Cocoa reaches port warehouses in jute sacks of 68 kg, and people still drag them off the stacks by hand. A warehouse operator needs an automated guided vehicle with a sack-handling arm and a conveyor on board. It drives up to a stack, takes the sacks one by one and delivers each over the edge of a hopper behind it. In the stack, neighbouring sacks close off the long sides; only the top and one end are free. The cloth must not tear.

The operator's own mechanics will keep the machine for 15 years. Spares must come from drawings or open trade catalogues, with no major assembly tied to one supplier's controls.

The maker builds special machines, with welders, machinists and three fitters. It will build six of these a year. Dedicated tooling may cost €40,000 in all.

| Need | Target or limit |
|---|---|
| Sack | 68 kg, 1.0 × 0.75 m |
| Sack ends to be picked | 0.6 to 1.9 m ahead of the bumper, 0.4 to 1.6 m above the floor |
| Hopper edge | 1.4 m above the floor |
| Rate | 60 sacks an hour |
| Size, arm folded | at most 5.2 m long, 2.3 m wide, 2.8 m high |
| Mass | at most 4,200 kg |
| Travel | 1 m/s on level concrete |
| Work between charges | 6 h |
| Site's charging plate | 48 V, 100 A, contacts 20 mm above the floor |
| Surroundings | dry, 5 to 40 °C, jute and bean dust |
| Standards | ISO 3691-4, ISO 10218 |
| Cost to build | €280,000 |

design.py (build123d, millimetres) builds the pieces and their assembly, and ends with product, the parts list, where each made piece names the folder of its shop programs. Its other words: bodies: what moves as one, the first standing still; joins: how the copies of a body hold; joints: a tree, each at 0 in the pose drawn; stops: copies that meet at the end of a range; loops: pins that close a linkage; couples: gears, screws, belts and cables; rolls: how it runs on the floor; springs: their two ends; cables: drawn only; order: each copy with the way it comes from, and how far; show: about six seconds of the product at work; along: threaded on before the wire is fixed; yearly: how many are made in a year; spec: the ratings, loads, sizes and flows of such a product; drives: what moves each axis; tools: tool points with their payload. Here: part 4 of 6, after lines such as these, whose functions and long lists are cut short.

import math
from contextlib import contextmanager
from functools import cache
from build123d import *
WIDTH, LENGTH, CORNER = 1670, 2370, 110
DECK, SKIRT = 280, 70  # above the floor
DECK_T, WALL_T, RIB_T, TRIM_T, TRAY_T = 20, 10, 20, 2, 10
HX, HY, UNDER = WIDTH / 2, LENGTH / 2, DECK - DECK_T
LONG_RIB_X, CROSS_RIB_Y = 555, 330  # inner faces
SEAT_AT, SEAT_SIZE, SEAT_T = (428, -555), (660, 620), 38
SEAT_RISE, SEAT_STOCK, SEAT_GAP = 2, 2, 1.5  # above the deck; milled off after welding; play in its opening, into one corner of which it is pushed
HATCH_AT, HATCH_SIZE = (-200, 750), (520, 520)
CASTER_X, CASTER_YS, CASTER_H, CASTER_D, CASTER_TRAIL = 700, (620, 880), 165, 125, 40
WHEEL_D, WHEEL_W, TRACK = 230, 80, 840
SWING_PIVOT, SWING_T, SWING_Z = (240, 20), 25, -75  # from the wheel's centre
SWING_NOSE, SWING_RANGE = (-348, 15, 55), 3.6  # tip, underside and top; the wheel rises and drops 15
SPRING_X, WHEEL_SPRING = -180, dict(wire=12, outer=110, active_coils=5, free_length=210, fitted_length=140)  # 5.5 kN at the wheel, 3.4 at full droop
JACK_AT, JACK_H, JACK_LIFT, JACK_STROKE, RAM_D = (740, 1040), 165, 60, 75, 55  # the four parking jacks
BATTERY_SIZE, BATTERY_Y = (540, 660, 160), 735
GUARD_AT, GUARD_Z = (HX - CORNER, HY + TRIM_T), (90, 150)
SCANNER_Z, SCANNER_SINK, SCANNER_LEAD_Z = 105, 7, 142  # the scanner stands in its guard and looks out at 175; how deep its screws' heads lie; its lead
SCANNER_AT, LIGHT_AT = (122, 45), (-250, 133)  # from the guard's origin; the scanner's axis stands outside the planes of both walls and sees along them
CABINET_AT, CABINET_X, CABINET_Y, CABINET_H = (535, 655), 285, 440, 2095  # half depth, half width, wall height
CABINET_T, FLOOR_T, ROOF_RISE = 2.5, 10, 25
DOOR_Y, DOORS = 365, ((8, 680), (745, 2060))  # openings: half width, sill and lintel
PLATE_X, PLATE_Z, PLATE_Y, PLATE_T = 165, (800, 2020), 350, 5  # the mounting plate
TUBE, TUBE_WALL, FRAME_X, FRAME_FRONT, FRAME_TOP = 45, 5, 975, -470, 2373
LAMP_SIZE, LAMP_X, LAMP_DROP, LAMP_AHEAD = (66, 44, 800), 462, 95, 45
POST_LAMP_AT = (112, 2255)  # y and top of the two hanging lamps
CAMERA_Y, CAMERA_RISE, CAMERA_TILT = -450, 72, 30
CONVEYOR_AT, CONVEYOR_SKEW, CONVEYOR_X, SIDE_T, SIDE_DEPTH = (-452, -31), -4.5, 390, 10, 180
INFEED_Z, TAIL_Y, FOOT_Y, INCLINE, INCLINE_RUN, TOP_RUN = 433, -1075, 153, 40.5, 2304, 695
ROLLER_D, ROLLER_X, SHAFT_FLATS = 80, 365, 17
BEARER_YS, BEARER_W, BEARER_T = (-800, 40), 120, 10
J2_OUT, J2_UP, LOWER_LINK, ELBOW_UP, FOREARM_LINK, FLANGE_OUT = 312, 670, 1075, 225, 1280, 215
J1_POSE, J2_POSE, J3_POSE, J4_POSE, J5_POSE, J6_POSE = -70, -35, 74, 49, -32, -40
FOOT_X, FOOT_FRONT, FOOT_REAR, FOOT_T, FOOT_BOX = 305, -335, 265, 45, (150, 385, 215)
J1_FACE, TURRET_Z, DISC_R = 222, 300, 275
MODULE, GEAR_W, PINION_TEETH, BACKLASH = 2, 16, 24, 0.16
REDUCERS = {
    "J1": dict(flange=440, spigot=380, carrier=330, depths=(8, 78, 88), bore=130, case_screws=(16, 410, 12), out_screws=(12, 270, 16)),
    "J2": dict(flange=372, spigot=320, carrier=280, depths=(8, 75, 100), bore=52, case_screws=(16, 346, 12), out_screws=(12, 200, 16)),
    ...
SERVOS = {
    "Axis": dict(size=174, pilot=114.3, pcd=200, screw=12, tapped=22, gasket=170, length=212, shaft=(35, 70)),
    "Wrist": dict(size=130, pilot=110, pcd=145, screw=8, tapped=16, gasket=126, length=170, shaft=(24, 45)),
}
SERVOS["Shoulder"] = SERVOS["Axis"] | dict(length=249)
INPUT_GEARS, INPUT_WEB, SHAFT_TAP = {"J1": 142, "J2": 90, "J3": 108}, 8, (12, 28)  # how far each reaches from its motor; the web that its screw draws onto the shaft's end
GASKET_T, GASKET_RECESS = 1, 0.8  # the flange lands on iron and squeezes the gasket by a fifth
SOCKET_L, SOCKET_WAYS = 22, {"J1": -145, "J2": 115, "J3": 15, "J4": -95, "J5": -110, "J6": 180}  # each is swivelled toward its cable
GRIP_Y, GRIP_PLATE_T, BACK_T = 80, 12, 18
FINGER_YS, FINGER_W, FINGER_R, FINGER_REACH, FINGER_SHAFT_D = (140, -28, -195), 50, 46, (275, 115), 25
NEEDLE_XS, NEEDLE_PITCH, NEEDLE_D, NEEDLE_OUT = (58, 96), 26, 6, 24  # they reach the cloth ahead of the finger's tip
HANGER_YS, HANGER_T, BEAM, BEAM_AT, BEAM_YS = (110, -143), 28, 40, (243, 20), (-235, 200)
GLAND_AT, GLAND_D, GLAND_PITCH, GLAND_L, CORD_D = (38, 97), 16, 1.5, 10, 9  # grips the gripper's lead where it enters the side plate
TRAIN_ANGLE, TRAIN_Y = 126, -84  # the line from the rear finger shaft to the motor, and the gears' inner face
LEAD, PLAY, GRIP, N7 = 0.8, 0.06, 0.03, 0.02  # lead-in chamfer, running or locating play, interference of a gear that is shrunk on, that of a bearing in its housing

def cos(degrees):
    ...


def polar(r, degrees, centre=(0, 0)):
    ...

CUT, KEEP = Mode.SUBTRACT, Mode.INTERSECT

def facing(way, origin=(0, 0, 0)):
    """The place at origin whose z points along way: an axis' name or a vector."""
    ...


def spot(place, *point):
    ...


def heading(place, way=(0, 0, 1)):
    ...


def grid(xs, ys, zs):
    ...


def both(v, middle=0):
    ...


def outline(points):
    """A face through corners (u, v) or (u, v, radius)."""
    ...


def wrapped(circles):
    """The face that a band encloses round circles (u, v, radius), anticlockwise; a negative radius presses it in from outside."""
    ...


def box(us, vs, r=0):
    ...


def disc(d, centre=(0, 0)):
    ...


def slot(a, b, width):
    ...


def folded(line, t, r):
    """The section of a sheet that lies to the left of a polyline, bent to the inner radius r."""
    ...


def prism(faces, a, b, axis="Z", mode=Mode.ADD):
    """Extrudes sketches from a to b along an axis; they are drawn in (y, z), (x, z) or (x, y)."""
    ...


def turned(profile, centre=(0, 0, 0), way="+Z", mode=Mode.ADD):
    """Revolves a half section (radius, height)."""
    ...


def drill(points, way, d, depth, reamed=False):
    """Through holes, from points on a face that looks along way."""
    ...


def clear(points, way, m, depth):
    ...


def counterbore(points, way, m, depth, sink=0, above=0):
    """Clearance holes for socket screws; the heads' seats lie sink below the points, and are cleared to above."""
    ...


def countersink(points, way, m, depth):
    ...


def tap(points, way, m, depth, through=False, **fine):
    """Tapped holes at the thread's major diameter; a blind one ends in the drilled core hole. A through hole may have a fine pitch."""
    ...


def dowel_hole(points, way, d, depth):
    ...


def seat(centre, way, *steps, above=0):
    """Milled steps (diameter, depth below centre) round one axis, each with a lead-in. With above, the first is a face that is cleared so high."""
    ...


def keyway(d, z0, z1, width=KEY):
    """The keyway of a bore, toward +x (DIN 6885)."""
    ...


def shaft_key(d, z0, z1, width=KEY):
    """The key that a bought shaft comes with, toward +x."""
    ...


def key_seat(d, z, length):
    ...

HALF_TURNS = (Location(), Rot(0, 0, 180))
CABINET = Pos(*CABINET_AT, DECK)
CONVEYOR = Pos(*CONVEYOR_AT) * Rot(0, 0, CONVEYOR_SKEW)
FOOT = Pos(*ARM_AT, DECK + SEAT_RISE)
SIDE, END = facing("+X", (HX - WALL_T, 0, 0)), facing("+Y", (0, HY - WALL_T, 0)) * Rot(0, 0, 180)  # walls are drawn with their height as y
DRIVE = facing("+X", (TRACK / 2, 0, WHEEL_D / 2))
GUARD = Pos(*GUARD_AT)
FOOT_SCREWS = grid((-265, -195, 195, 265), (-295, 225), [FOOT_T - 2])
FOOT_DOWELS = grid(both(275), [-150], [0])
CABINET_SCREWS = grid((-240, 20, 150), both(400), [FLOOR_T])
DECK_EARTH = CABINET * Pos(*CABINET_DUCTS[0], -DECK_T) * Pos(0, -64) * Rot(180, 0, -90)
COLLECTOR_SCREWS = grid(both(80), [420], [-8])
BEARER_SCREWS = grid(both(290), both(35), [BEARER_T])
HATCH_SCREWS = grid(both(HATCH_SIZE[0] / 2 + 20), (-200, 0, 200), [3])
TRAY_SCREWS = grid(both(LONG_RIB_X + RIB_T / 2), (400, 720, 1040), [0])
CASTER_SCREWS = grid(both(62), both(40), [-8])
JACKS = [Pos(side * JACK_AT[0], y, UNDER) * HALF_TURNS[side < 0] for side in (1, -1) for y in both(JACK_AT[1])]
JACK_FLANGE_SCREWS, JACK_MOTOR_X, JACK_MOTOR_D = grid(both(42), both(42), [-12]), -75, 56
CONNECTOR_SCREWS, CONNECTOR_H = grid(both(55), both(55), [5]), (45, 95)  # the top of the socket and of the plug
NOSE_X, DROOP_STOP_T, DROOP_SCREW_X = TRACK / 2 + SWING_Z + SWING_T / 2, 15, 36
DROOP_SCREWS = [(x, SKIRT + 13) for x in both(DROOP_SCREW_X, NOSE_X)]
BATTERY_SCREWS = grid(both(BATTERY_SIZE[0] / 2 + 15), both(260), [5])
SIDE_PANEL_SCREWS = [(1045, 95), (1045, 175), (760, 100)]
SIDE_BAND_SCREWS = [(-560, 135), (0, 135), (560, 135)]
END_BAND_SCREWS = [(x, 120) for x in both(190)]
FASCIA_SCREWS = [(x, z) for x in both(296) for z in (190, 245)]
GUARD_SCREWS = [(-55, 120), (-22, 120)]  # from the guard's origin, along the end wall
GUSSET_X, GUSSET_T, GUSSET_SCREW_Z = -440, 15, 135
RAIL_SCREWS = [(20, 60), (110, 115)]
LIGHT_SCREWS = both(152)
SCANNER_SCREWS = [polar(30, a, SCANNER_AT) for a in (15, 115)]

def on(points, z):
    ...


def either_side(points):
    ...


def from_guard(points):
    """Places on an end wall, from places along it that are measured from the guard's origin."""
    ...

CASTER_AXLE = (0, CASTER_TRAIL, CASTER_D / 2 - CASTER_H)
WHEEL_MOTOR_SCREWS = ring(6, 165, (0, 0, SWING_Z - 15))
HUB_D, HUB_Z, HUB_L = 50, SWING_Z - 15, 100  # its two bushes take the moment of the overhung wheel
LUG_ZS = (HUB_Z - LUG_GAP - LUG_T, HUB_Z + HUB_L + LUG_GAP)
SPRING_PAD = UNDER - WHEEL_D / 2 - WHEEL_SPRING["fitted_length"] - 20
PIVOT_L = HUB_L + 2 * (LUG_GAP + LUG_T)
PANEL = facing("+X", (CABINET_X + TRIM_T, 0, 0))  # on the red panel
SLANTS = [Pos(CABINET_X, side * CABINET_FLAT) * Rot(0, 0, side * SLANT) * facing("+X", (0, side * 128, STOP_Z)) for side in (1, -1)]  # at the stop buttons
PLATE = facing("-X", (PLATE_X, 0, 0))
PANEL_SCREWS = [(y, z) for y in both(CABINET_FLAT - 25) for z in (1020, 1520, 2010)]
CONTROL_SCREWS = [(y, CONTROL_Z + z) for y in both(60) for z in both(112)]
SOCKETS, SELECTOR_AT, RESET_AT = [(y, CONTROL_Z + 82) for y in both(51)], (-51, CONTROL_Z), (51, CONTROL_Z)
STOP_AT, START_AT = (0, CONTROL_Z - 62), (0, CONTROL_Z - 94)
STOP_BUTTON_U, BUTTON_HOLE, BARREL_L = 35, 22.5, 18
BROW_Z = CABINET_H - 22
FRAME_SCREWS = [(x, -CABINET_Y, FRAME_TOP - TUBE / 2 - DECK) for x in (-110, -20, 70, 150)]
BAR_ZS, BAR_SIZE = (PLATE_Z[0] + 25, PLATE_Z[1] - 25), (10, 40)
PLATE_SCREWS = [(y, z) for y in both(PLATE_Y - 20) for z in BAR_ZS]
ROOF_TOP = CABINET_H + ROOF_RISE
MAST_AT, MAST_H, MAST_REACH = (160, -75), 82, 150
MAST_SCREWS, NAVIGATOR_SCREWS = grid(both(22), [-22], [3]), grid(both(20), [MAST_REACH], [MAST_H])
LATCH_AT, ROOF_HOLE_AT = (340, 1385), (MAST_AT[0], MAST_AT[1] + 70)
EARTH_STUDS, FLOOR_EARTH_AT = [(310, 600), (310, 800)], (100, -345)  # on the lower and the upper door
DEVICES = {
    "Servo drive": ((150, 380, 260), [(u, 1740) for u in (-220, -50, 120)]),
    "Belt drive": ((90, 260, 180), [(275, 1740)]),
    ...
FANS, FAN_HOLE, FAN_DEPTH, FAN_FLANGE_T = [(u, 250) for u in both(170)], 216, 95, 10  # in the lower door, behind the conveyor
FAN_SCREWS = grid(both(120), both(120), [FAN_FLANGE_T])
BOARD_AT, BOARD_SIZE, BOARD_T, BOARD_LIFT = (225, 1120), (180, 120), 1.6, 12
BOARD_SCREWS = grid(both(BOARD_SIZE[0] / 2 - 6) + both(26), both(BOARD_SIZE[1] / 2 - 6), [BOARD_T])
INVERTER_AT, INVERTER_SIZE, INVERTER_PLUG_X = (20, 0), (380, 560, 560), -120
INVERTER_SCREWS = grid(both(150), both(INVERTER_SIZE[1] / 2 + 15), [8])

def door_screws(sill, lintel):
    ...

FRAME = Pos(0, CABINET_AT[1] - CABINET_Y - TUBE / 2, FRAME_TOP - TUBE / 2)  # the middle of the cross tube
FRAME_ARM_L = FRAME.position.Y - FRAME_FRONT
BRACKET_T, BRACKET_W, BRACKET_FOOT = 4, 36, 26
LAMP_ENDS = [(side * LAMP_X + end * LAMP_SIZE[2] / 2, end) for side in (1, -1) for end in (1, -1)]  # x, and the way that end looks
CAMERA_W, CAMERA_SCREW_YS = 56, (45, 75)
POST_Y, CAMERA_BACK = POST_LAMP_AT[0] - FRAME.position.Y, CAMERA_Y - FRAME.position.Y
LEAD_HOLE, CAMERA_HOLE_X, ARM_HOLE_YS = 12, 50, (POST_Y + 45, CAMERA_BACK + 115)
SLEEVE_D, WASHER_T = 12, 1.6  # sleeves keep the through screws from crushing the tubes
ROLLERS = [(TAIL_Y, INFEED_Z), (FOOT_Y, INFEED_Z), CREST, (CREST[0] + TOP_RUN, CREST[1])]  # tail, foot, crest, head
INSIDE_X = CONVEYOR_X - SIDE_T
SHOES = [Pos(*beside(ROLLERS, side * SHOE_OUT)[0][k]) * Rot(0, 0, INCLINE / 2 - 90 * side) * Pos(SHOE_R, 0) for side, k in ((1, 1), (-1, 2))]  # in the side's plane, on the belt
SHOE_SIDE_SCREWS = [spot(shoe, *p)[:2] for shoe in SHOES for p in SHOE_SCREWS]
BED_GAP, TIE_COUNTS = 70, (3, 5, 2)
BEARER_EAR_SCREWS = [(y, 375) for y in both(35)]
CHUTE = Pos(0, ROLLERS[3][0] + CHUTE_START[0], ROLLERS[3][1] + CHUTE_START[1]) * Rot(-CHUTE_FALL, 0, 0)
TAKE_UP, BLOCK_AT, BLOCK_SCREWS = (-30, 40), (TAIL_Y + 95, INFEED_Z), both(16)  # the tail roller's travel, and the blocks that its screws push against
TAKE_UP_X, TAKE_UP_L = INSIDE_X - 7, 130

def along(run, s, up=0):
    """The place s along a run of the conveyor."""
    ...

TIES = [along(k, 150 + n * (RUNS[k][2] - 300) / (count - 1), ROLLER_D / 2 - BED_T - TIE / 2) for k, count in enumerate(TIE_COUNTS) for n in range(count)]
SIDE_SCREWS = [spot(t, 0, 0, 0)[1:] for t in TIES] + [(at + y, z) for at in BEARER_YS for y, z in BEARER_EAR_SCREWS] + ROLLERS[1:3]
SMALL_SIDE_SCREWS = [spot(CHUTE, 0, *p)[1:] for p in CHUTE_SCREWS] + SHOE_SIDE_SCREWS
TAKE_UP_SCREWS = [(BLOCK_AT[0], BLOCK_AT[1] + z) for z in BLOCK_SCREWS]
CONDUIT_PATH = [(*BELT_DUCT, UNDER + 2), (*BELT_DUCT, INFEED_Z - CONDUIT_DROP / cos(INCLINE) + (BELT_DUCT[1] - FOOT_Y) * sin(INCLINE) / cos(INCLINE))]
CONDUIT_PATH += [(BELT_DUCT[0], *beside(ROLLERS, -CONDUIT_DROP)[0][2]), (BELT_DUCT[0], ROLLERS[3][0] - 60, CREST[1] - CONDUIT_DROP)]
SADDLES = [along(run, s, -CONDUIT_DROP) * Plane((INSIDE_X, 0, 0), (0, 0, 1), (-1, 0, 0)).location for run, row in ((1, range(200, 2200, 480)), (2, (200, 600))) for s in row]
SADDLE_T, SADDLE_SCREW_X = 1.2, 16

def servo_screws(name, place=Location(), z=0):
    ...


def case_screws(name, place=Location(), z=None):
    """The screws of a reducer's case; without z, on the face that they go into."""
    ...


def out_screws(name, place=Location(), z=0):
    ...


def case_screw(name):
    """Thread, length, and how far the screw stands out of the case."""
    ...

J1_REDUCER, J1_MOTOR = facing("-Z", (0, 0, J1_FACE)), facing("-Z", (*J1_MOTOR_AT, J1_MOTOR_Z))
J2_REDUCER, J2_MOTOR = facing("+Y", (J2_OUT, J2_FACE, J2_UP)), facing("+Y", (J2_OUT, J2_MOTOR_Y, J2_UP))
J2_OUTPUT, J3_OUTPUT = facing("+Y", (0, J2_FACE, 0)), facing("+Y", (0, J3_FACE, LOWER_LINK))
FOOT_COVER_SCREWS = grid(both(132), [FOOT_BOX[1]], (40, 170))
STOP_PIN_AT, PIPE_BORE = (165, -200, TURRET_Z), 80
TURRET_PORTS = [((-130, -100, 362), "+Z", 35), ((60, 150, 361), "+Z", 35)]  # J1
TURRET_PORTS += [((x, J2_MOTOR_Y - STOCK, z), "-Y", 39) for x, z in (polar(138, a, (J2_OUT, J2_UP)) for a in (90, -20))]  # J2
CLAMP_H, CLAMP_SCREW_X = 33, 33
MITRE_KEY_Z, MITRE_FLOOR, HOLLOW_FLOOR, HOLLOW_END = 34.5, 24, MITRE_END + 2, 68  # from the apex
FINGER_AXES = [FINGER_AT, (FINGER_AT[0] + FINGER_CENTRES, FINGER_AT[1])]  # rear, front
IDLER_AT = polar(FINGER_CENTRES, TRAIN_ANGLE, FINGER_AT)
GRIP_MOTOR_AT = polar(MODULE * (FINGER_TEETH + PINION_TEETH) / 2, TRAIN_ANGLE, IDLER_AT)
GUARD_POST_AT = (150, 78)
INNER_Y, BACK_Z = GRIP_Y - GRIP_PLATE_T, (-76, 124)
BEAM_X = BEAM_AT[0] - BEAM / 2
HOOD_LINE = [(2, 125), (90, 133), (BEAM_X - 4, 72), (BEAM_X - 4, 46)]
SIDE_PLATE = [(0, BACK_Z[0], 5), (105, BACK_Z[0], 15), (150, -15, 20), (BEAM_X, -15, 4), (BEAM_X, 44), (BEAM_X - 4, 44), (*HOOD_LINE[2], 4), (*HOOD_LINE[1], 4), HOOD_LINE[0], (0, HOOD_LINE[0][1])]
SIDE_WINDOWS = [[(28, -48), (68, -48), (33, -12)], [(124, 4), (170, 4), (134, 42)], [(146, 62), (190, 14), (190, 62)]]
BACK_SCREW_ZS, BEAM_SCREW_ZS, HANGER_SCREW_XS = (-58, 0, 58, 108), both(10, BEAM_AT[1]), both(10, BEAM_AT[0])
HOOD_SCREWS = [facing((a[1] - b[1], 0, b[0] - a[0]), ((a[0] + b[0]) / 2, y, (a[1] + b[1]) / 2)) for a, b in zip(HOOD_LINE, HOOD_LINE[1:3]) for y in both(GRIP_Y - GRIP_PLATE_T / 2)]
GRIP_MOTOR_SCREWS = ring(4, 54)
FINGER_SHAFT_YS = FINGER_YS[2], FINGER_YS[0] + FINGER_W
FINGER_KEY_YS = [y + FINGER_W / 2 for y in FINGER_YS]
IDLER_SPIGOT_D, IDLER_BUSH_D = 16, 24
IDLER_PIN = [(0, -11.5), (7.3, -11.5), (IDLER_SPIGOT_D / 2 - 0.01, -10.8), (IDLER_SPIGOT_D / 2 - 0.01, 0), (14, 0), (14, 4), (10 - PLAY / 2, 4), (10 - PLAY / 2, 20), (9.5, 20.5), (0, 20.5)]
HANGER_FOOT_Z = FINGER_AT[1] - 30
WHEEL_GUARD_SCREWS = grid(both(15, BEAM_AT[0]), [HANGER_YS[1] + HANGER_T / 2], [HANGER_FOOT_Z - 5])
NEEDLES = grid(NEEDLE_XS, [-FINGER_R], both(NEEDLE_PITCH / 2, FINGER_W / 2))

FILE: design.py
def make_gripper_side(drive=False):
    """z = 0 is its face toward +y. The drive side carries the motor's flange and the idler."""
    t = GRIP_PLATE_T
    with BuildPart() as side:
        prism(outline(SIDE_PLATE), 0, t)
        clear([(BACK_T / 2, z, t) for z in BACK_SCREW_ZS], "+Z", 8, t)
        tap([(BEAM_X, z, t / 2) for z in BEAM_SCREW_ZS], "+X", 6, 18)
        for place in HOOD_SCREWS[::2]:
            (x, _, z), (u, _, v) = place.position, heading(place)
            tap([(x, z, t / 2)], (u, v, 0), 4, 10)
        if drive:
            seat((*GRIP_MOTOR_AT, t), "+Z", (40, t))
            countersink([spot(Pos(*GRIP_MOTOR_AT, t), *p) for p in GRIP_MOTOR_SCREWS], "+Z", 5, t)
            drill(on([IDLER_AT, GUARD_POST_AT], t), "+Z", IDLER_SPIGOT_D, t, True)
        else:
            prism([disc(68, GRIP_MOTOR_AT), disc(14, (GLAND_AT[0], 5)), *(outline([(*p, 4) for p in corners]) for corners in SIDE_WINDOWS)], 0, t, mode=CUT)
            tap([(*GLAND_AT, 0)], "-Z", GLAND_D, t, True, pitch=GLAND_PITCH)
    return side.part


def make_gland():
    with BuildPart() as gland:
        turned([(0, -GLAND_L), (GLAND_D / 2 - 1, -GLAND_L), (GLAND_D / 2, 1 - GLAND_L), (GLAND_D / 2, 0), (9.5, 0), (9.5, 20, 4), (0, 20)])
        prism(outline([polar(10 / cos(30), 60 * k) for k in range(6)]), 0, 5)
        prism(disc(CORD_D), -GLAND_L, 20, mode=CUT)
    return gland.part


def make_hood():
    with BuildPart() as hood:
        prism(folded(HOOD_LINE, TRIM_T, 4), -GRIP_Y, GRIP_Y, "Y")
        for place in HOOD_SCREWS:
            clear([spot(place, 0, 0, TRIM_T)], heading(place), 4, TRIM_T)
    return hood.part


def make_beam():
    with BuildPart() as beam:
        prism(box(both(BEAM / 2, BEAM_AT[0]), both(BEAM / 2, BEAM_AT[1])), *BEAM_YS, "Y")
        counterbore(grid([BEAM_X + BEAM], both(GRIP_Y - GRIP_PLATE_T / 2), BEAM_SCREW_ZS), "+X", 6, BEAM, 5)
        clear(grid(HANGER_SCREW_XS, [y + HANGER_T / 2 for y in HANGER_YS], [BEAM_AT[1] + BEAM / 2]), "+Z", 8, BEAM)
        tap(grid([BEAM_AT[0]], [BEAM_YS[1]], BEAM_SCREW_ZS), "+Y", 5, 14)
    return beam.part


def make_hanger():
    (rear, z), (front, _), top = *FINGER_AXES, BEAM_AT[1] - BEAM / 2
    with BuildPart() as hanger:
        prism(outline([(rear - 30, z - 30, 28), (front + 30, z - 30, 28), (front + 30, z + 32, 20), (BEAM_AT[0] + 28, top, 6), (BEAM_AT[0] - 28, top, 6), (rear - 30, z + 32, 20)]), 0, HANGER_T)
        for axis in FINGER_AXES:
            seat((*axis, HANGER_T), "+Z", (32, HANGER_T))
        tap([(x, top, HANGER_T / 2) for x in HANGER_SCREW_XS], "+Y", 8, 24)
        tap([(x, HANGER_FOOT_Z, HANGER_T / 2) for x, _, _ in WHEEL_GUARD_SCREWS], "-Y", 5, 13)
    return hanger.part


def finger_face(front):
    """Along x from its shaft. The gripper is set down on the sack's free end. The long fingers swing down past that end, through the air, and back it;
    the short ones rake the cloth against them, and pinch it with their needles standing in the long fingers' grooves."""
    r, reach, bite = FINGER_R, FINGER_REACH[front], -1 if front else 1
    scallops = [p for x in (reach - 30, reach - 60) for p in ((x + 12, r), (x, r - 5, 11), (x - 12, r))]
    grooves = [p for x in reversed(NEEDLE_XS) for p in ((x + 12, r), (x + 12, r - NEEDLE_OUT - 6, 11), (x - 12, r - NEEDLE_OUT - 6, 11), (x - 12, r))]
    return outline([(x, bite * y, *rest) for x, y, *rest in [(-r, r, r), (-r, -r, r), (reach, -r, 3), (reach - 12, r), *(scallops + grooves) * (not front)]])


def make_finger(front):
    with BuildPart() as finger:
        prism(finger_face(front), 0, FINGER_W)
        seat((0, 0, FINGER_W), "+Z", (FINGER_SHAFT_D, FINGER_W))
        keyway(FINGER_SHAFT_D, 0, FINGER_W)
        tap([(0, FINGER_R if front else -FINGER_R, FINGER_W / 2)], "+Y" if front else "-Y", 8, FINGER_R - 10, True)
        if front:
            dowel_hole(NEEDLES, "-Y", NEEDLE_D, 20)
    return finger.part


def make_finger_shaft():
    """z = -y of the gripper."""
    with BuildPart() as shaft:
        prism(disc(FINGER_SHAFT_D), -FINGER_SHAFT_YS[1], -FINGER_SHAFT_YS[0])
        for y in FINGER_KEY_YS:
            key_seat(FINGER_SHAFT_D, -y, 40)
        key_seat(FINGER_SHAFT_D, GEAR_W / 2 - TRAIN_Y, 14)
    return shaft.part


def make_grip_motor():
    with BuildPart() as motor:
        turned([(10.05, 8), (20 - PLAY / 2, 8), (20 - PLAY / 2, 0), (33, 0), (33, -196, 4), (0, -196), (0, -60.1), (10.05, -60.1)])
        tap(GRIP_MOTOR_SCREWS, "+Z", 5, 12)
    return motor.part


def make_grip_motor_shaft():
    end = GEAR_W - TRAIN_Y - INNER_Y
    with BuildPart() as shaft:
        prism(disc(20), -60, end)
        shaft_key(20, end - GEAR_W, end)
    return shaft.part


def make_idler_pin():  # its spigot takes the tooth forces
    with BuildPart() as pin:
        turned(IDLER_PIN)
        tap([(0, 0, IDLER_PIN[0][1])], "-Z", 8, 15)
        tap([(0, 0, IDLER_PIN[-1][1])], "+Z", 5, 7)
    return pin.part


def make_wheel_guard():  # a trough that keeps the cloth out of the finger wheels, and their grease off the sack
    (rear, z), (front, _), ys = *FINGER_AXES, (TRAIN_Y - GEAR_W - 3, TRAIN_Y + 3)
    with BuildPart() as guard:
        prism(slot(*FINGER_AXES, 114), ys[0] - 3, ys[1] + 3, "Y")
        prism(box(both(28, BEAM_AT[0]), (HANGER_FOOT_Z - 5, HANGER_FOOT_Z)), HANGER_YS[1], ys[0], "Y")
        prism(slot(*FINGER_AXES, 108), *ys, "Y", CUT)
        prism([box((rear - 60, front + 60), (z + 20, z + 60)), *(slot((x, z), (x, z + 40), FINGER_SHAFT_D + 3) for x in (rear, front))], ys[0] - 3, ys[1] + 3, "Y", CUT)
        clear(WHEEL_GUARD_SCREWS, "-Z", 5, 5)
    return guard.part


def make_gear_guard():
    with BuildPart() as guard:
        prism(wrapped([(*IDLER_AT, 54), (*GUARD_POST_AT, 16), (*GRIP_MOTOR_AT, 36)]), 0, 3)
        clear(on([IDLER_AT, GUARD_POST_AT], 3), "+Z", 5, 3)
    return guard.part


def make_range_sensor():
    with BuildPart() as sensor:
        prism(box((122, 196), (-39, 35), 6), BEAM_YS[1], BEAM_YS[1] + 52, "Y")
        prism(box((190, BEAM_X + BEAM - 8), both(18, BEAM_AT[1]), 4), BEAM_YS[1], BEAM_YS[1] + 5, "Y")
        clear(grid([BEAM_AT[0]], [BEAM_YS[1] + 5], BEAM_SCREW_ZS), "+Y", 5, 5)
    return sensor.part


# ------------------------------------------------------------------ putting it together
PLACES, BODY_OF, JOINS, JOINTS, COUPLES, STEPS = {}, {}, [], [], [], [[]]  # filled below, in the order of assembly
SCREW_NAMES = {"ISO4762": "Cap screw", "ISO7380": "Button screw", "ISO10642": "Countersunk screw", "ISO4026": "Set screw"}
CAP, BUTTON, SUNK, GRUB = SCREW_NAMES
SCREWS = {}


def rounded(vector):
    return [round(v, 4) + 0.0 for v in vector]


def place_of(copy):
    name, number = copy.rsplit("-", 1)
    return PLACES[name][int(number) - 1]


def copies(name, piece):
    return [place * piece for place in PLACES[name]]


def note(name, places, body, joins):
    """Numbers new copies. A join names the copies to join each to, or one for each."""
    places, known = places if isinstance(places, list) else [places], PLACES.setdefault(name, [])
    new = [f"{name}-{len(known) + k + 1}" for k in range(len(places))]
    known += places
    BODY_OF.update(dict.fromkeys(new, body))
    for how, others in joins.items():
        JOINS.extend([a, b, how] for a, b in (zip(new, others) if len(new) == len(others) else ((a, b) for a in new for b in others)))
    return new


def put(name, places, way="+Z", travel=60, body="chassis", before=None, **joins):
    """Copies that come to their places from way, in the piece's own axes; before are the moves that lead to that way."""
    new, steps = note(name, places, body, joins), {}
    for copy in new:
        steps.setdefault(tuple(rounded(heading(place_of(copy) * facing(way)))), []).append(copy)
    STEPS[-1] += [{"put": names, **({"path": [rounded(Vector(vector) * travel), *before]} if before else {"from": list(vector), "travel": travel})} for vector, names in steps.items()]
    return new


def also(name, place, body="chassis", **joins):
    """A further part of the bought unit that was put last."""
    new = note(name, place, body, joins)
    STEPS[-1][-1]["put"] += new
    return new


@contextmanager
def bench(name, place, way, travel):
    """What is put inside is built aside, and then comes as one."""
    STEPS.append([])
    yield
    steps = STEPS.pop()
    STEPS[-1] += [{"group": name, "steps": steps}, {"put": ["@" + name], "from": rounded(heading(place * facing(way))), "travel": travel}]


def fasten(standard, d, length, hosts, points, way="+Z", travel=None, before=None):
    """Screws whose heads bear on points of the hosts, and look along way."""
    name = f"{SCREW_NAMES[standard]} M{d}x{length}"
    SCREWS[name] = standard, d, length
    places = [place_of(host) * (p if isinstance(p, Location) else facing(way, p)) for host in hosts for p in points]
    return put(name, places, "+Z", travel or length + d, BODY_OF[hosts[0]], before)


def clinch(m, sheet, places, t, travel, before=None):
    """Nuts behind a sheet; the places lie on the face that the screws come from."""
    put(f"Clinch nut M{m}", [place * facing("-Z", (0, 0, -t)) for place in places], "+Z", travel, BODY_OF[sheet[0]], before, press=sheet)


def joint(name, on, place, kind="hinge", **more):
    """A joint along the z of place; it moves the body of the same name."""
    JOINTS.append({"name": name, "type": kind, "on": on, "moves": name, "at": rounded(place.position), "axis": rounded(heading(place)), **more})


def couple(follower, driver, ratio, **more):
    COUPLES.append({"follows": BODY_OF[follower[0]], "drive": BODY_OF[driver[0]], "ratio": ratio, "between": follower + driver, **more})


def turned_over(place, t):
    return [place, place * Pos(0, 0, t) * Rot(0, 180, 0)]


def tube_ends(place, corners):
    return [place * facing(Vector(end) - Vector(inner), end) for end, inner in (corners[:2], corners[:-3:-1])]


def all_round(*places):
    return [turn * place for turn in HALF_TURNS for place in places]


def bearing(code, place, housing, shaft, way="+Z", floating=False):
    outer = put(f"Bearing {code} outer ring", place, way, 90, BODY_OF[housing[0]], press=housing * (not floating))
    return outer + also(f"Bearing {code} inner ring", place, BODY_OF[shaft[0]], press=shaft)


# The chassis is welded, then dressed.
deck = put("Deck", Pos(0, 0, UNDER))
arm_seat = put("Arm seat", Pos(*SEAT_AT, DECK + SEAT_RISE), weld=deck)
LONG_RIB, CROSS_RIB = facing("+X", (LONG_RIB_X, 0, 0)), facing("+Y", (0, CROSS_RIB_Y, 0)) * Rot(0, 0, 180)
long_ribs = put("Left rib", LONG_RIB, "-Y", 220, weld=deck + arm_seat) + put("Right rib", HALF_TURNS[1] * LONG_RIB, "-Y", 220, weld=deck)
cross_ribs = put("Rear rib", CROSS_RIB, "-Y", 220, weld=deck + long_ribs) + put("Front rib", HALF_TURNS[1] * CROSS_RIB, "-Y", 220, weld=deck + long_ribs + arm_seat)
side_walls = put("Side wall", all_round(SIDE), weld=deck)
end_walls = put("End wall", all_round(END), weld=deck + long_ribs)
put("Corner wall", all_round(*(Pos(HX - CORNER / 2, side * (HY - CORNER / 2)) * Rot(0, 0, side * 45) * facing("+X", (-WALL_T, 0, 0)) for side in (1, -1))), weld=deck)
for turn, rib, wall in zip(HALF_TURNS, long_ribs, side_walls):
    put("Caster bearer", [turn * Pos(CASTER_X, y, CASTER_H) for y in both(sum(CASTER_YS) / 2)], "-Z", 120, weld=[rib])
    JOINS += [[f"Caster bearer-{len(PLACES['Caster bearer']) - k}", wall, "weld"] for k in range(2)]
    put("Swing lug", [turn * DRIVE * Pos(0, 0, z) for z in LUG_ZS], "-Y", 220, weld=deck)
SPRING_FOOT = DRIVE * facing("+Y", (SPRING_X, SPRING_PAD, SWING_Z + SWING_T / 2))
put("Spring seat", all_round(SPRING_FOOT * facing("-Z", (0, 0, WHEEL_SPRING["fitted_length"] + 20))), "+Z", 220, weld=deck)

fasten(CAP, 5, 10, put("Earth lug", DECK_EARTH, "+Z", 220), [(0, 0, 1)], travel=220)
fasten(BUTTON, 5, 12, put("Side band", all_round(SIDE * Pos(0, 0, WALL_T))), on(SIDE_BAND_SCREWS, TRIM_T))
put("Side panel", all_round(*turned_over(SIDE * Pos(0, 0, WALL_T), TRIM_T))[::2])
put("Side panel", all_round(*turned_over(SIDE * Pos(0, 0, WALL_T), TRIM_T))[1::2], "-Z")
fasten(BUTTON, 5, 12, side_walls, on(either_side(SIDE_PANEL_SCREWS), WALL_T + TRIM_T))
fasten(BUTTON, 5, 12, put("End band", all_round(END * Pos(0, 0, WALL_T))), on(END_BAND_SCREWS, TRIM_T))
for k, way in enumerate(("+Z", "-Z")):
    put("End panel", all_round(turned_over(END * Pos(0, 0, WALL_T), TRIM_T)[k]), way)
lights = put("End light", all_round(*(END * Pos(*p, WALL_T + TRIM_T) for p in either_side(from_guard([LIGHT_AT])))))
fasten(CAP, 5, 25, lights, [(x, 0, 12) for x in LIGHT_SCREWS])
put("End light lens", list(PLACES["End light"]), glue=lights)
for turn, end in zip(HALF_TURNS, ("rear", "front")):
    with bench(f"{end} fascia", turn * END, "+Z", 60):
        fascia = put("Fascia", turn * END * Pos(0, 0, WALL_T))
        put("Fascia window", turn * END * Pos(0, 0, WALL_T - 3), "-Z", glue=fascia)
    fasten(BUTTON, 5, 12, fascia, on(FASCIA_SCREWS, TRIM_T))
    with bench(f"{end} scanner", turn, "+Y", 150):
        block = put("Scanner guard", turn * GUARD)
        put("Scanner", turn * GUARD * Pos(*SCANNER_AT, SCANNER_Z))
        also("Scanner hood", PLACES["Scanner"][-1])
        fasten(CAP, 6, 20, block, on(SCANNER_SCREWS, GUARD_Z[0] + SCANNER_SINK), "-Z")
MIRRORED_GUARD = Pos(-GUARD_AT[0], GUARD_AT[1])
put("Corner guard", all_round(MIRRORED_GUARD), "+Y", 150)
put("Guard gusset", all_round(*(facing("+X", (x, GUARD_AT[1], 0)) for x in both(GUARD_AT[0] + GUSSET_X + GUSSET_T / 2))), "+X")
fasten(CAP, 8, 25, end_walls, on(either_side(from_guard([*GUARD_SCREWS, (GUSSET_X + GUSSET_T / 2, GUSSET_SCREW_Z)])), 0), "-Z")
RAIL_T = GUARD_Z[0] - SKIRT
for place, way, z in ((GUARD * Pos(0, 0, SKIRT), "-Z", 0), (turned_over(MIRRORED_GUARD * Pos(0, 0, SKIRT), RAIL_T)[1], "+Z", RAIL_T)):
    rails = put("Guard rail", all_round(place), way, 40)
    fasten(CAP, 10, 35, rails, on(RAIL_SCREWS, z), way)
    fasten(CAP, 6, 30, rails, [(GUSSET_X + GUSSET_T / 2, 40, z)], way)

# Casters, the two sprung drive units, and the batteries on their trays
WHEELS = []

for k, place in enumerate(all_round(*(Pos(CASTER_X, side * y, CASTER_H) for side in (1, -1) for y in CASTER_YS)), 1):
    place, swivel, wheel = Pos(place.position), f"caster {k}", f"caster wheel {k}"
    plate = put("Caster plate", place, "-Z", 120)
    also("Caster fork", place, swivel)
    WHEELS.append([wheel, *also("Caster wheels", place * facing("+X", CASTER_AXLE), wheel)])
    fasten(CAP, 10, 25, plate, CASTER_SCREWS, "-Z")
    joint(swivel, "chassis", place)
    joint(wheel, swivel, place * facing("+X", CASTER_AXLE))
DRIVES, SPRINGS, STOPS = [], [], []
for k, (turn, side) in enumerate(zip(HALF_TURNS, ("left", "right"))):
    unit, swing, wheel = turn * DRIVE, f"{side} swing arm", f"{side} wheel"
    pivot, foot = unit * Pos(*SWING_PIVOT, LUG_ZS[0]), turn * SPRING_FOOT * Pos(0, 0, 10)
    with bench(f"{side} drive", unit, "-Y", 300):
        arm = put("Swing arm", unit * Pos(0, 0, SWING_Z), body=swing)
        put("Spring seat", turn * SPRING_FOOT, body=swing, weld=arm)
        hub = put("Pivot hub", unit * Pos(*SWING_PIVOT, HUB_Z), "+Z", 110, swing, weld=arm)
        put("Pivot bush", [unit * facing(way, (*SWING_PIVOT, z)) for way, z in (("-Z", HUB_Z + SWING_T), ("+Z", HUB_Z + HUB_L - SWING_T))], body=swing, press=hub)
        motor = put("Wheel motor", unit, "-Z", 130, swing)
        shaft = also("Wheel shaft", unit, wheel)
        fasten(CAP, 10, 35, motor, WHEEL_MOTOR_SCREWS, "-Z")
        WHEELS.append([wheel, *put("Drive wheel", unit, "+Z", 100, wheel)])
        fasten(CAP, 12, 30, put("End washer", unit * Pos(0, 0, WHEEL_W / 2), body=wheel), [(0, 0, 6)])
        spring = put("Wheel spring", foot)
    put("Pivot pin", pivot, "-Z", PIVOT_L + 10)
    fasten(CAP, 12, 30, put("End washer", pivot * Pos(0, 0, PIVOT_L)), [(0, 0, 6)])
    stop = put("Droop stop", HALF_TURNS[1 - k] * CROSS_RIB, "-Y", 80)  # fitted while a trolley jack holds the spring up
    fasten(CAP, 8, 30, stop, on(DROOP_SCREWS, -DROOP_STOP_T), "-Z")
    joint(swing, "chassis", pivot, range=both(SWING_RANGE), holds_by="load")
    joint(wheel, swing, facing("+X", unit.position))
    DRIVES.append({"joint": wheel, "by": motor + shaft, "rated": 220, "peak": 550, "speed": 500, "brake": True})
    SPRINGS.append({"copy": spring[0], "from": [swing, rounded(foot.position)], "to": ["chassis", rounded(spot(foot, 0, 0, WHEEL_SPRING["fitted_length"]))]})
    STOPS += [{"joint": swing, "at": -SWING_RANGE, "between": arm + [cross_ribs[1 - k]]}, {"joint": swing, "at": SWING_RANGE, "between": arm + stop}]
JACK_JOINTS = [f"jack {k + 1}" for k in range(len(JACKS))]
for name, place in zip(JACK_JOINTS, JACKS):
    housing = put("Jack housing", place, "-Z", 220)
    DRIVES.append({"joint": name, "by": housing + also("Jack ram", place, name), "rated": 35000, "peak": 43000, "speed": 2.3, "brake": True})
    fasten(CAP, 8, 20, housing, JACK_FLANGE_SCREWS, "-Z", 220)
    joint(name, "chassis", place * facing("-Z"), "slide", range=(0, JACK_STROKE))
for turn, end in zip(HALF_TURNS, ("rear", "front")):  # with the vehicle jacked up at its long ribs, a tray is let down on a pallet truck
    with bench(f"{end} battery", turn, "-Z", 200):
        tray = put("Tray", turn * Pos(0, 0, SKIRT - TRAY_T))
        fasten(CAP, 8, 16, put("Battery", turn * Pos(0, BATTERY_Y, SKIRT)), BATTERY_SCREWS)
    fasten(CAP, 10, 30, tray, TRAY_SCREWS, "-Z")
fasten(CAP, 8, 16, put("Collector", Pos(0, 0, SKIRT - TRAY_T), "-Z"), COLLECTOR_SCREWS, "-Z")
fasten(SUNK, 4, 12, put("Hatch", Pos(*HATCH_AT, DECK)), HATCH_SCREWS)


# The cabinet is welded, bolted down, and filled through its two doors.
OUT_OF_DOOR = [[-600, 0, 0]]


def button(name, place, wall=TRIM_T):
    put(name, place)
    put("Socket coupler" if name == "Service socket" else "Contact block", place * Pos(0, 0, -wall), "-Z", 150, before=OUT_OF_DOOR)


with bench("cabinet", CABINET, "+Z", 100):
    floor = put("Cabinet floor", CABINET)
    with bench("outer shell", CABINET, "+X", 450):
        outer = put("Outer shell", CABINET, weld=floor)
        clinch(5, outer, [CABINET * facing("+X", (CABINET_X, *p)) for p in PANEL_SCREWS], CABINET_T, 450)
    put("Kick strip", CABINET, "+X", weld=outer)
    put("Plate bar", [CABINET * PLATE * Pos(0, z) for z in BAR_ZS], "+Z", 350, weld=outer)
    with bench("inner shell", CABINET, "-X", 200):
        inner = put("Inner shell", CABINET, weld=floor + outer)
        clinch(5, inner, [CABINET * facing("-X", (-CABINET_X, *p)) for zs in DOORS for p in door_screws(*zs)], CABINET_T, 150)
    put("Frame bar", CABINET * facing("-Y", (0, CABINET_T - CABINET_Y, FRAME_SCREWS[0][2])), "+Y", weld=outer)
    with bench("roof", CABINET, "+Z", 60):
        roof = put("Roof", CABINET * Pos(0, 0, ROOF_TOP), weld=outer + inner)
        clinch(5, roof, [CABINET * Pos(*MAST_AT, ROOF_TOP) * Pos(*p[:2]) for p in MAST_SCREWS], CABINET_T, 40)
for k, y in enumerate((100, -100)):
    fasten(CAP, 12, 25, floor, CABINET_SCREWS[k::2], before=[[0, y, 0], *OUT_OF_DOOR])
fasten(CAP, 5, 10, put("Earth lug", CABINET * Pos(*FLOOR_EARTH_AT, FLOOR_T) * Rot(0, 0, 180), before=OUT_OF_DOOR), [(0, 0, 1)], travel=40, before=OUT_OF_DOOR)
with bench("red panel", CABINET, "+X", 60):
    panel = put("Red panel", CABINET)
    clinch(3, panel, [CABINET * PANEL * Pos(*p) for p in CONTROL_SCREWS], TRIM_T, 40)
fasten(BUTTON, 5, 8, panel, [PANEL * Pos(*p) for p in PANEL_SCREWS])
fasten(BUTTON, 3, 6, put("Control plate", CABINET * PANEL), on(CONTROL_SCREWS, TRIM_T))
for name, points in (("Service socket", SOCKETS), ("Selector", [SELECTOR_AT]), ("Push button", [RESET_AT]), ("Start button", [START_AT]), ("Stop button", [STOP_AT])):
    for p in points:
        button(name, CABINET * PANEL * Pos(*p, TRIM_T))
for k, (slant, way) in enumerate(zip(SLANTS, ("+Z", "-Z"))):
    put("Stop plate", turned_over(CABINET * slant, TRIM_T)[k], way, glue=outer)
    button("Stop button", CABINET * slant * Pos((1 - 2 * k) * STOP_BUTTON_U, 0, TRIM_T), TRIM_T + CABINET_T)
put("Brow", CABINET * PANEL * Pos(0, BROW_Z), glue=panel)
put("Display", CABINET * PANEL * Pos(0, BROW_Z), glue=panel)
put("Tag", CABINET * SLANTS[0] * Pos(25, 433), glue=outer)
ON_PLATE = CABINET * PLATE * Pos(0, 0, PLATE_T)
with bench("switchgear", ON_PLATE, "+Z", 480):
    plate = put("Mounting plate", CABINET * PLATE)
    for name, (size, points) in DEVICES.items():
        behind = name == "Braking resistor"
        device = put(name, [CABINET * PLATE * Pos(*p) * Rot(0, 180, 0) if behind else ON_PLATE * Pos(*p) for p in points])
        fasten(BUTTON, 5, 8, device, [(0, v, 3) for v in both(size[1] / 2 + 10)])
        if name == "Fuse switch":
            switch = device + also("Switch shaft", ON_PLATE * Pos(-LATCH_AT[0], LATCH_AT[1]), "main switch")
            joint("main switch", "chassis", place_of(switch[1]), range=(0, 90), holds_by=switch)
    put("Board spacer", [ON_PLATE * Pos(*BOARD_AT) * Pos(*p[:2]) for p in BOARD_SCREWS])
    fasten(CAP, 3, 20, put("Relay board", ON_PLATE * Pos(*BOARD_AT, BOARD_LIFT)), BOARD_SCREWS)
fasten(CAP, 8, 16, plate, on(PLATE_SCREWS, PLATE_T), travel=480)
fasten(CAP, 8, 16, put("Inverter", CABINET * Pos(*INVERTER_AT, FLOOR_T), "-X", 530), INVERTER_SCREWS)  # to change it, the conveyor is lifted off its eight screws
DOOR = CABINET * facing("-X", (-CABINET_X, 0, 0))
for name, zs, stud in zip(("Lower door", "Upper door"), DOORS, EARTH_STUDS):  # they lift off: the conveyor leaves no room to swing
    with bench(name.lower(), DOOR, "+Z", 110):
        door, inside = put(name, DOOR), DOOR * Pos(*stud) * Rot(180, 0, -90)
        put("Earth stud", inside * Pos(0, 0, -TRIM_T), "-Z", 20, press=door)
        put("Earth lug", inside, travel=20)
        put("Nut M5", inside * Pos(0, 0, 1), travel=20)
        if name == "Upper door":
            put("Handle base", DOOR * Pos(-LATCH_AT[0], LATCH_AT[1], TRIM_T))
            also("Door handle", PLACES["Handle base"][0], "main switch")
            put("Handle nut", DOOR * Pos(-LATCH_AT[0], LATCH_AT[1], -7), "-Z", 30)
        else:
            clinch(5, door, [DOOR * Pos(u + x, v + y, TRIM_T) for u, v in FANS for x, y, _ in FAN_SCREWS], TRIM_T, 20)
            fasten(BUTTON, 5, 16, put("Fan", [DOOR * Pos(*p, TRIM_T) for p in FANS], travel=110), FAN_SCREWS)
    fasten(BUTTON, 5, 8, door, on(door_screws(*zs), TRIM_T))
MAST = CABINET * Pos(*MAST_AT, ROOF_TOP)
put("Grommet", CABINET * Pos(*ROOF_HOLE_AT, ROOF_TOP), "+Z", 20, press=roof)
with bench("navigator", MAST, "+Z", 60):
    mast = put("Mast", MAST)
    put("Navigator", MAST * Pos(0, MAST_REACH, MAST_H - 3), "-Z")
    fasten(BUTTON, 5, 10, mast, NAVIGATOR_SCREWS)
fasten(BUTTON, 5, 8, mast, MAST_SCREWS)

# The conveyor is built on the bench and lowered over its bearers' ears.
fasten(CAP, 12, 25, put("Conveyor bearer", [CONVEYOR * Pos(0, y, DECK) for y in BEARER_YS]), BEARER_SCREWS)
BELT_WHEELS = []


def shoes(hand):
    plate = CONVEYOR * facing("+X", (hand * INSIDE_X, 0, 0))
    put("Belt shoe", [plate * shoe * Rot(90 + 90 * hand, 0, 0) for shoe in SHOES], "+Z" if hand < 0 else "-Z")


def side_screws(side, hand):
    way = "+X" if hand > 0 else "-X"
    fasten(SUNK, 10, 30, side, [(0, *p) for p in SIDE_SCREWS if p not in EAR_SCREWS], way)
    fasten(SUNK, 8, 30, side, [(0, *p) for p in SHOE_SIDE_SCREWS], way)
    fasten(SUNK, 6, 20, side, [(0, *p) for p in TAKE_UP_SCREWS], way)


EAR_SCREWS = [(at + y, z) for at in BEARER_YS for y, z in BEARER_EAR_SCREWS]
with bench("conveyor", CONVEYOR, "+Z", 300):
    right_side = put("Right conveyor side", CONVEYOR * Pos(-CONVEYOR_X, 0))
    shoes(-1)
    first = 0
    for run, name in enumerate(("Infeed bed", "Incline bed", "Top bed")):
        with bench(name.lower(), CONVEYOR, "+X", 60):
            bed = put(name, CONVEYOR * along(run, 0, ROLLER_D / 2))
            put("Conveyor tie", [CONVEYOR * t for t in TIES[first : first + TIE_COUNTS[run]]], "-Z", weld=bed)
        first += TIE_COUNTS[run]
    for p, name in zip(ROLLERS, ("tail roller", "foot roller", "crest roller", "belt")):
        place = CONVEYOR * facing("+X", (0, *p))
        shaft = put({"belt": "Drum motor shaft", "tail roller": "Tail shaft"}.get(name, "Roller shaft"), place)
        BELT_WHEELS += also({"belt": "Drum", "tail roller": "Tail roller"}.get(name, "Roller"), place, name)
        joint(name, "chassis", place)
    DRIVES.append({"joint": "belt", "by": shaft + BELT_WHEELS[3:], "rated": 60, "peak": 120, "speed": 480, "brake": True})
    put("Jack block", CONVEYOR * facing("+X", (-INSIDE_X, *BLOCK_AT)))
    side_screws(right_side, -1)
    belt = put("Belt", CONVEYOR, "+X", 800)
    shoes(1)
    put("Jack block", CONVEYOR * facing("-X", (INSIDE_X, *BLOCK_AT)), "-Z")
    with bench("left side", CONVEYOR, "+X", 60):
        left_side = put("Left conveyor side", CONVEYOR * Pos(CONVEYOR_X, 0))
        conduit = put("Conduit", CONVEYOR, "-X")
        put("Conduit bush", tube_ends(CONVEYOR, CONDUIT_PATH), "+Z", 10, press=conduit)
        fasten(BUTTON, 5, 10, put("Saddle", [CONVEYOR * saddle for saddle in SADDLES], clamp=conduit), [(SADDLE_SCREW_X, 0, SADDLE_T)])
    side_screws(left_side, 1)
    put("Take-up screw", [CONVEYOR * facing("-Y", (x, BLOCK_AT[0] - 10 - TAKE_UP_L, INFEED_Z)) for x in both(TAKE_UP_X)], travel=140)  # the key reaches them from the open tail
COUPLES += [{"follows": BODY_OF[roller], "drive": "belt", "between": [roller, BELT_WHEELS[3]], "belt": belt[0]} for roller in BELT_WHEELS[:3]]
with bench("chute", CONVEYOR * CHUTE, "+Y", 300):
    chute = put("Chute", CONVEYOR * CHUTE)
    bar = put("Chute bar", CONVEYOR * CHUTE, "-Z", weld=chute)
    put("Chute ear", [CONVEYOR * CHUTE * facing("+X", (x, 0, 0)) for x in (-INSIDE_X, INSIDE_X - SIDE_T)], "-Y", 80, weld=bar)
for side, way in ((left_side, "+X"), (right_side, "-X")):
    fasten(SUNK, 10, 20, side, [(0, *p) for p in EAR_SCREWS], way)
    fasten(SUNK, 8, 20, side, [(0, *p) for p in SMALL_SIDE_SCREWS[:2]], way)


# The light frame
def lamp(place, way="+Z"):
    also("Lamp lens", place, glue=put("Lamp", place, way))


def through_tube(places, length):
    """Screws with their washers, through sleeves in the frame's tubes."""
    put("Crush sleeve", [place * Pos(0, 0, -TUBE) for place in places])
    fasten(CAP, 8, length, put("Washer M8", places), [(0, 0, WASHER_T)])


with bench("light frame", FRAME, "-Y", 100):
    tube = put("Cross tube", FRAME)
    arms = put("Frame arm", [FRAME * Pos(FRAME_X, 0), FRAME * Pos(-FRAME_X, 0) * Rot(0, 180, 0)], "-Y", weld=tube)
    put("Tube plug", [FRAME * facing("-Y", (x, -FRAME_ARM_L, 0)) for x in both(FRAME_X)[::-1]], press=arms)
    holes = [*((way, (x, y, z)) for x in both(LAMP_X) for way, y, z in (("-Z", 0, -TUBE / 2), ("-Y", -TUBE / 2, 0))), ("+Z", (CAMERA_HOLE_X, 0, TUBE / 2))]
    put("Grommet", [FRAME * facing(*hole) for hole in holes], "+Z", 20, press=tube)
    for arm in arms:
        put("Grommet", [place_of(arm) * facing(way, (0, y, z)) for y in ARM_HOLE_YS for way, z in zip(("-Z", "+Z"), both(TUBE / 2))], "+Z", 20, press=[arm])
through_tube([FRAME * facing("-Y", (CABINET_AT[0] + x, -TUBE / 2, 0)) for x, _, _ in FRAME_SCREWS], 60)
for name, face, reach in (("Long lamp bracket", FRAME, LAMP_DROP), ("Short lamp bracket", FRAME * Rot(-90, 0, 0), LAMP_AHEAD)):
    for k, x in enumerate(both(LAMP_X)[::-1]):
        with bench(f"lamp {len(PLACES.get('Lamp', [])) + 1}", face, "-Z", 60):
            lamp(Pos(spot(face, x, 0, -TUBE / 2 - reach)) * Rot(0, 90, 0))
            brackets = put(name, [face * Pos(x, 0, -TUBE / 2) * Rot(0, 0, 90 - 90 * end) for x, end in LAMP_ENDS[2 * k : 2 * k + 2]], "+X")
            fasten(CAP, 8, 20, brackets, [(BRACKET_T, 0, -reach)], "+X")
        fasten(CAP, 5, 10, brackets, [(BRACKET_FOOT, 0, -BRACKET_T)], "-Z")
for x in both(FRAME_X):
    put("Lamp post", Pos(x, *POST_LAMP_AT), "-Z")
    lamp(Pos(x, POST_LAMP_AT[0], POST_LAMP_AT[1] - LAMP_SIZE[2] / 2), "-Z")
    through_tube([FRAME * Pos(x, POST_Y, TUBE / 2)], 140)
    heel = put("Short lamp bracket", Plane((x, POST_LAMP_AT[0] + LAMP_AHEAD, POST_LAMP_AT[1] - LAMP_SIZE[2]), (0, 0, -1), (0, 1, 0)).location, "+X")
    fasten(CAP, 8, 20, heel, [(BRACKET_T, 0, -LAMP_AHEAD)], "+X")
for k, (x, y) in enumerate(((-FRAME_X, CAMERA_BACK), (FRAME_X, CAMERA_BACK), (0, -CAMERA_SCREW_YS[0] - 15)), 1):
    place = FRAME * Pos(x, y, TUBE / 2)
    with bench(f"camera bracket {k}", place, "+Z", 60):
        sole = put("Camera foot", place)
        put("Camera cheek", [place * facing("+X", (u, 0, 0)) for u in (-CAMERA_W / 2 - 3, CAMERA_W / 2)], "+Y", 20, weld=sole)
    fasten(CAP, 5, 10, sole, [(0, v, 3) for v in CAMERA_SCREW_YS] if x else [(u, -y, 3) for u in both(12)])
    put("Camera", place * Pos(0, 0, CAMERA_RISE) * Rot(CAMERA_TILT, 0, 0), "+Z", 120)
    fasten(BUTTON, 8, 12, sole, [facing(way, (u, 0, CAMERA_RISE)) for way, u in zip(("-X", "+X"), both(CAMERA_W / 2 + 3))])

# The arm, from the foot out. Each link is the body of the joint that turns it.
TURRET = FOOT * Rot(0, 0, J1_POSE - 90)
ARM = TURRET * Pos(J2_OUT, 0, J2_UP) * Rot(0, J2_POSE, 0)
ELBOW = ARM * Pos(0, 0, LOWER_LINK) * Rot(0, J3_POSE, 0)
FOREARM = ELBOW * Pos(0, 0, ELBOW_UP) * Rot(J4_POSE, 0, 0)
WRIST = FOREARM * Pos(FOREARM_LINK, 0, 0)
SWING = WRIST * Rot(0, J5_POSE, 0)
TOOL = SWING * Pos(FLANGE_OUT, 0, 0) * Rot(J6_POSE, 0, 0)
# Each axis: the link that carries it, where it lies, its range from the pose, rated and peak torque, speed
AXES = {
    "J1": ("chassis", FOOT, both(185, -J1_POSE), 3600, 7800, 130),
    "J2": ("J1", ARM * facing("+Y"), (-60 - J2_POSE, 76 - J2_POSE), 5400, 10800, 115),  # with a sack, and less the balancer, it holds 4300 at most
    "J3": ("J2", ELBOW * facing("+Y"), (-303, 7), 3800, 7800, 125),
    "J4": ("J3", FOREARM * facing("+X"), both(360, -J4_POSE), 1000, 2400, 180),
    "J5": ("J4", WRIST * facing("+Y"), both(125, -J5_POSE), 1000, 2400, 180),
    "J6": ("J5", TOOL * facing("+X"), both(360, -J6_POSE), 680, 1700, 260),
}
MOTOR_OF, SOCKET_OF = dict(zip(AXES, ("Axis", "Shoulder", "Axis", "Wrist", "Wrist", "Wrist"))), {}
for axis, (link, place, span, *_) in AXES.items():
    joint(axis, link, place, range=span)


def reducer(name, place, body, output, output_body, travel=130):
    case = put(f"{name} reducer case", place, "+Z", travel, body)
    also(f"{name} reducer seal", place * Pos(0, 0, -REDUCERS[name]["depths"][0] - 8), body)
    return case, also(f"{name} reducer carrier", output, output_body)


def fasten_case(name, case):
    m, length, _ = case_screw(name)
    fasten(CAP, m, length, case, case_screws(name, z=-REDUCERS[name]["depths"][0] - m - 2))


def servo(axis, size, place, body, spin=0):
    rear = place * Pos(0, 0, -SERVOS[size]["length"])
    case = put(f"{size} motor case", place, "-Z", 90, body)
    rotor = also(f"{size} motor rotor", place * Rot(0, 0, spin), f"{axis} rotor")
    also(f"{size} motor brake", rear, body)
    also(f"{size} motor encoder", rear, body)
    SOCKET_OF[axis] = rear * Rot(0, 0, SOCKET_WAYS[axis]) * facing("+X", (0.33 * SERVOS[size]["size"], 0, -18))
    also(f"{size} motor socket", SOCKET_OF[axis], body)
    joint(f"{axis} rotor", body, place)
    DRIVES.append({"joint": axis, "by": case + rotor, **dict(zip(("rated", "peak", "speed"), AXES[axis][3:])), "brake": True, **({"with": "J4"} if axis in ("J5", "J6") else {})})
    return case, rotor


def gasket(size, place, body):
    put(f"{size} gasket", place * Pos(0, 0, GASKET_RECESS - GASKET_T), "-Z", 90, body)


def axis_motor(axis, place, body):
    """The input gear is screwed to the motor on the bench, and goes into the reducer with it."""
    gasket("Axis", place, body)
    with bench(f"{axis} motor", place, "-Z", INPUT_GEARS[axis] + 10):
        case, _ = servo(axis, MOTOR_OF[axis], place, body)
        gear = put(f"{axis} input gear", place, "+Z", 70, f"{axis} rotor")
        fasten(CAP, SHAFT_TAP[0], 30, gear, [(0, 0, SERVOS["Axis"]["shaft"][1] + INPUT_WEB)], travel=110)
    fasten(CAP, 12, 35, case, servo_screws("Axis", z=-16), "-Z", 300)
    return gear


def plugs(host, places):
    put("Grease plug", [place_of(host[0]) * facing(way, at) * Pos(0, 0, -1) for at, way, _ in places], "+Z", 15, BODY_OF[host[0]])


def bevel_on_shaft(shaft, gear, place, body, travel):
    with bench(f"{body} with its gear", place, "+Z", travel):
        new = put(shaft, place, body=body)
        put("Bevel key", place * Pos(0, 0, MITRE_KEY_Z), "+X", 20, body)
        return new, put(gear, place, "-Z", 40, body, press=new)


def pipe_clamp(name, place, body, pipe=None):
    lower = put(name, place * Rot(0, 180, 0), "-Z", 40, body)
    held = put(pipe, ARM, "+Y", 120, body, clamp=lower) if pipe else []
    fasten(CAP, 6, 80, put(name, place, "+Z", 40, body, clamp=held), [(x, 0, CLAMP_H) for x in both(CLAMP_SCREW_X)])


socket = put("Base socket", FOOT)
also("Base plug", FOOT)
fasten(CAP, 6, 16, socket, CONNECTOR_SCREWS, travel=110)
with bench("base", FOOT, "+Z", 120):
    turret = put("Turret", TURRET, body="J1")
    plugs(turret, TURRET_PORTS)
    put("Pipe seal", TURRET * Pos(0, 0, 333), "-Z", 60, "J1", press=turret)
    put("J1 stop pin", TURRET * Pos(*STOP_PIN_AT) * Pos(0, 0, -75), "-Z", 40, "J1", press=turret)
    case, carrier = reducer("J1", TURRET * J1_REDUCER, "J1", FOOT * J1_REDUCER, "chassis", 170)
    centre = also("J1 centre gear", TURRET * J1_REDUCER, "J1 centre gear")
    fasten_case("J1", case)
    with bench("foot", FOOT, "-Z", 160):
        foot = put("Foot", FOOT)
        put("Cable pipe", FOOT * Pos(0, 0, J1_FACE - 35), press=foot)
    fasten(CAP, 16, 55, foot, out_screws("J1", J1_REDUCER, 30), "-Z")
    put("Foot dowel", [FOOT * Pos(*p) * Pos(0, 0, -30) for p in FOOT_DOWELS], "-Z", 40, press=foot)
joint("J1 centre gear", "J1", TURRET * J1_REDUCER)
COUPLES.append({"follows": "J1 centre gear", "drive": "J1", "ratio": 40, "between": centre + carrier, "unit": True})
fasten(CAP, 20, 80, foot, FOOT_SCREWS)
with bench("foot cover", FOOT, "+Y", 90):
    cover = put("Foot cover", FOOT * facing("+Y", (0, FOOT_BOX[1], 0)) * Rot(0, 0, 180))
    put("Cell box", FOOT * facing("-Y", (0, FOOT_BOX[1], 105)), glue=cover)
fasten(CAP, 6, 12, cover, [(x, z, 3) for x, _, z in FOOT_COVER_SCREWS])
couple(axis_motor("J1", TURRET * J1_MOTOR, "J1"), centre, -5, unit=True)
case, carrier = reducer("J2", TURRET * J2_REDUCER, "J1", ARM * J2_OUTPUT, "J2")
fasten_case("J2", case)
couple(axis_motor("J2", TURRET * J2_MOTOR, "J1"), carrier, 230, unit=True)
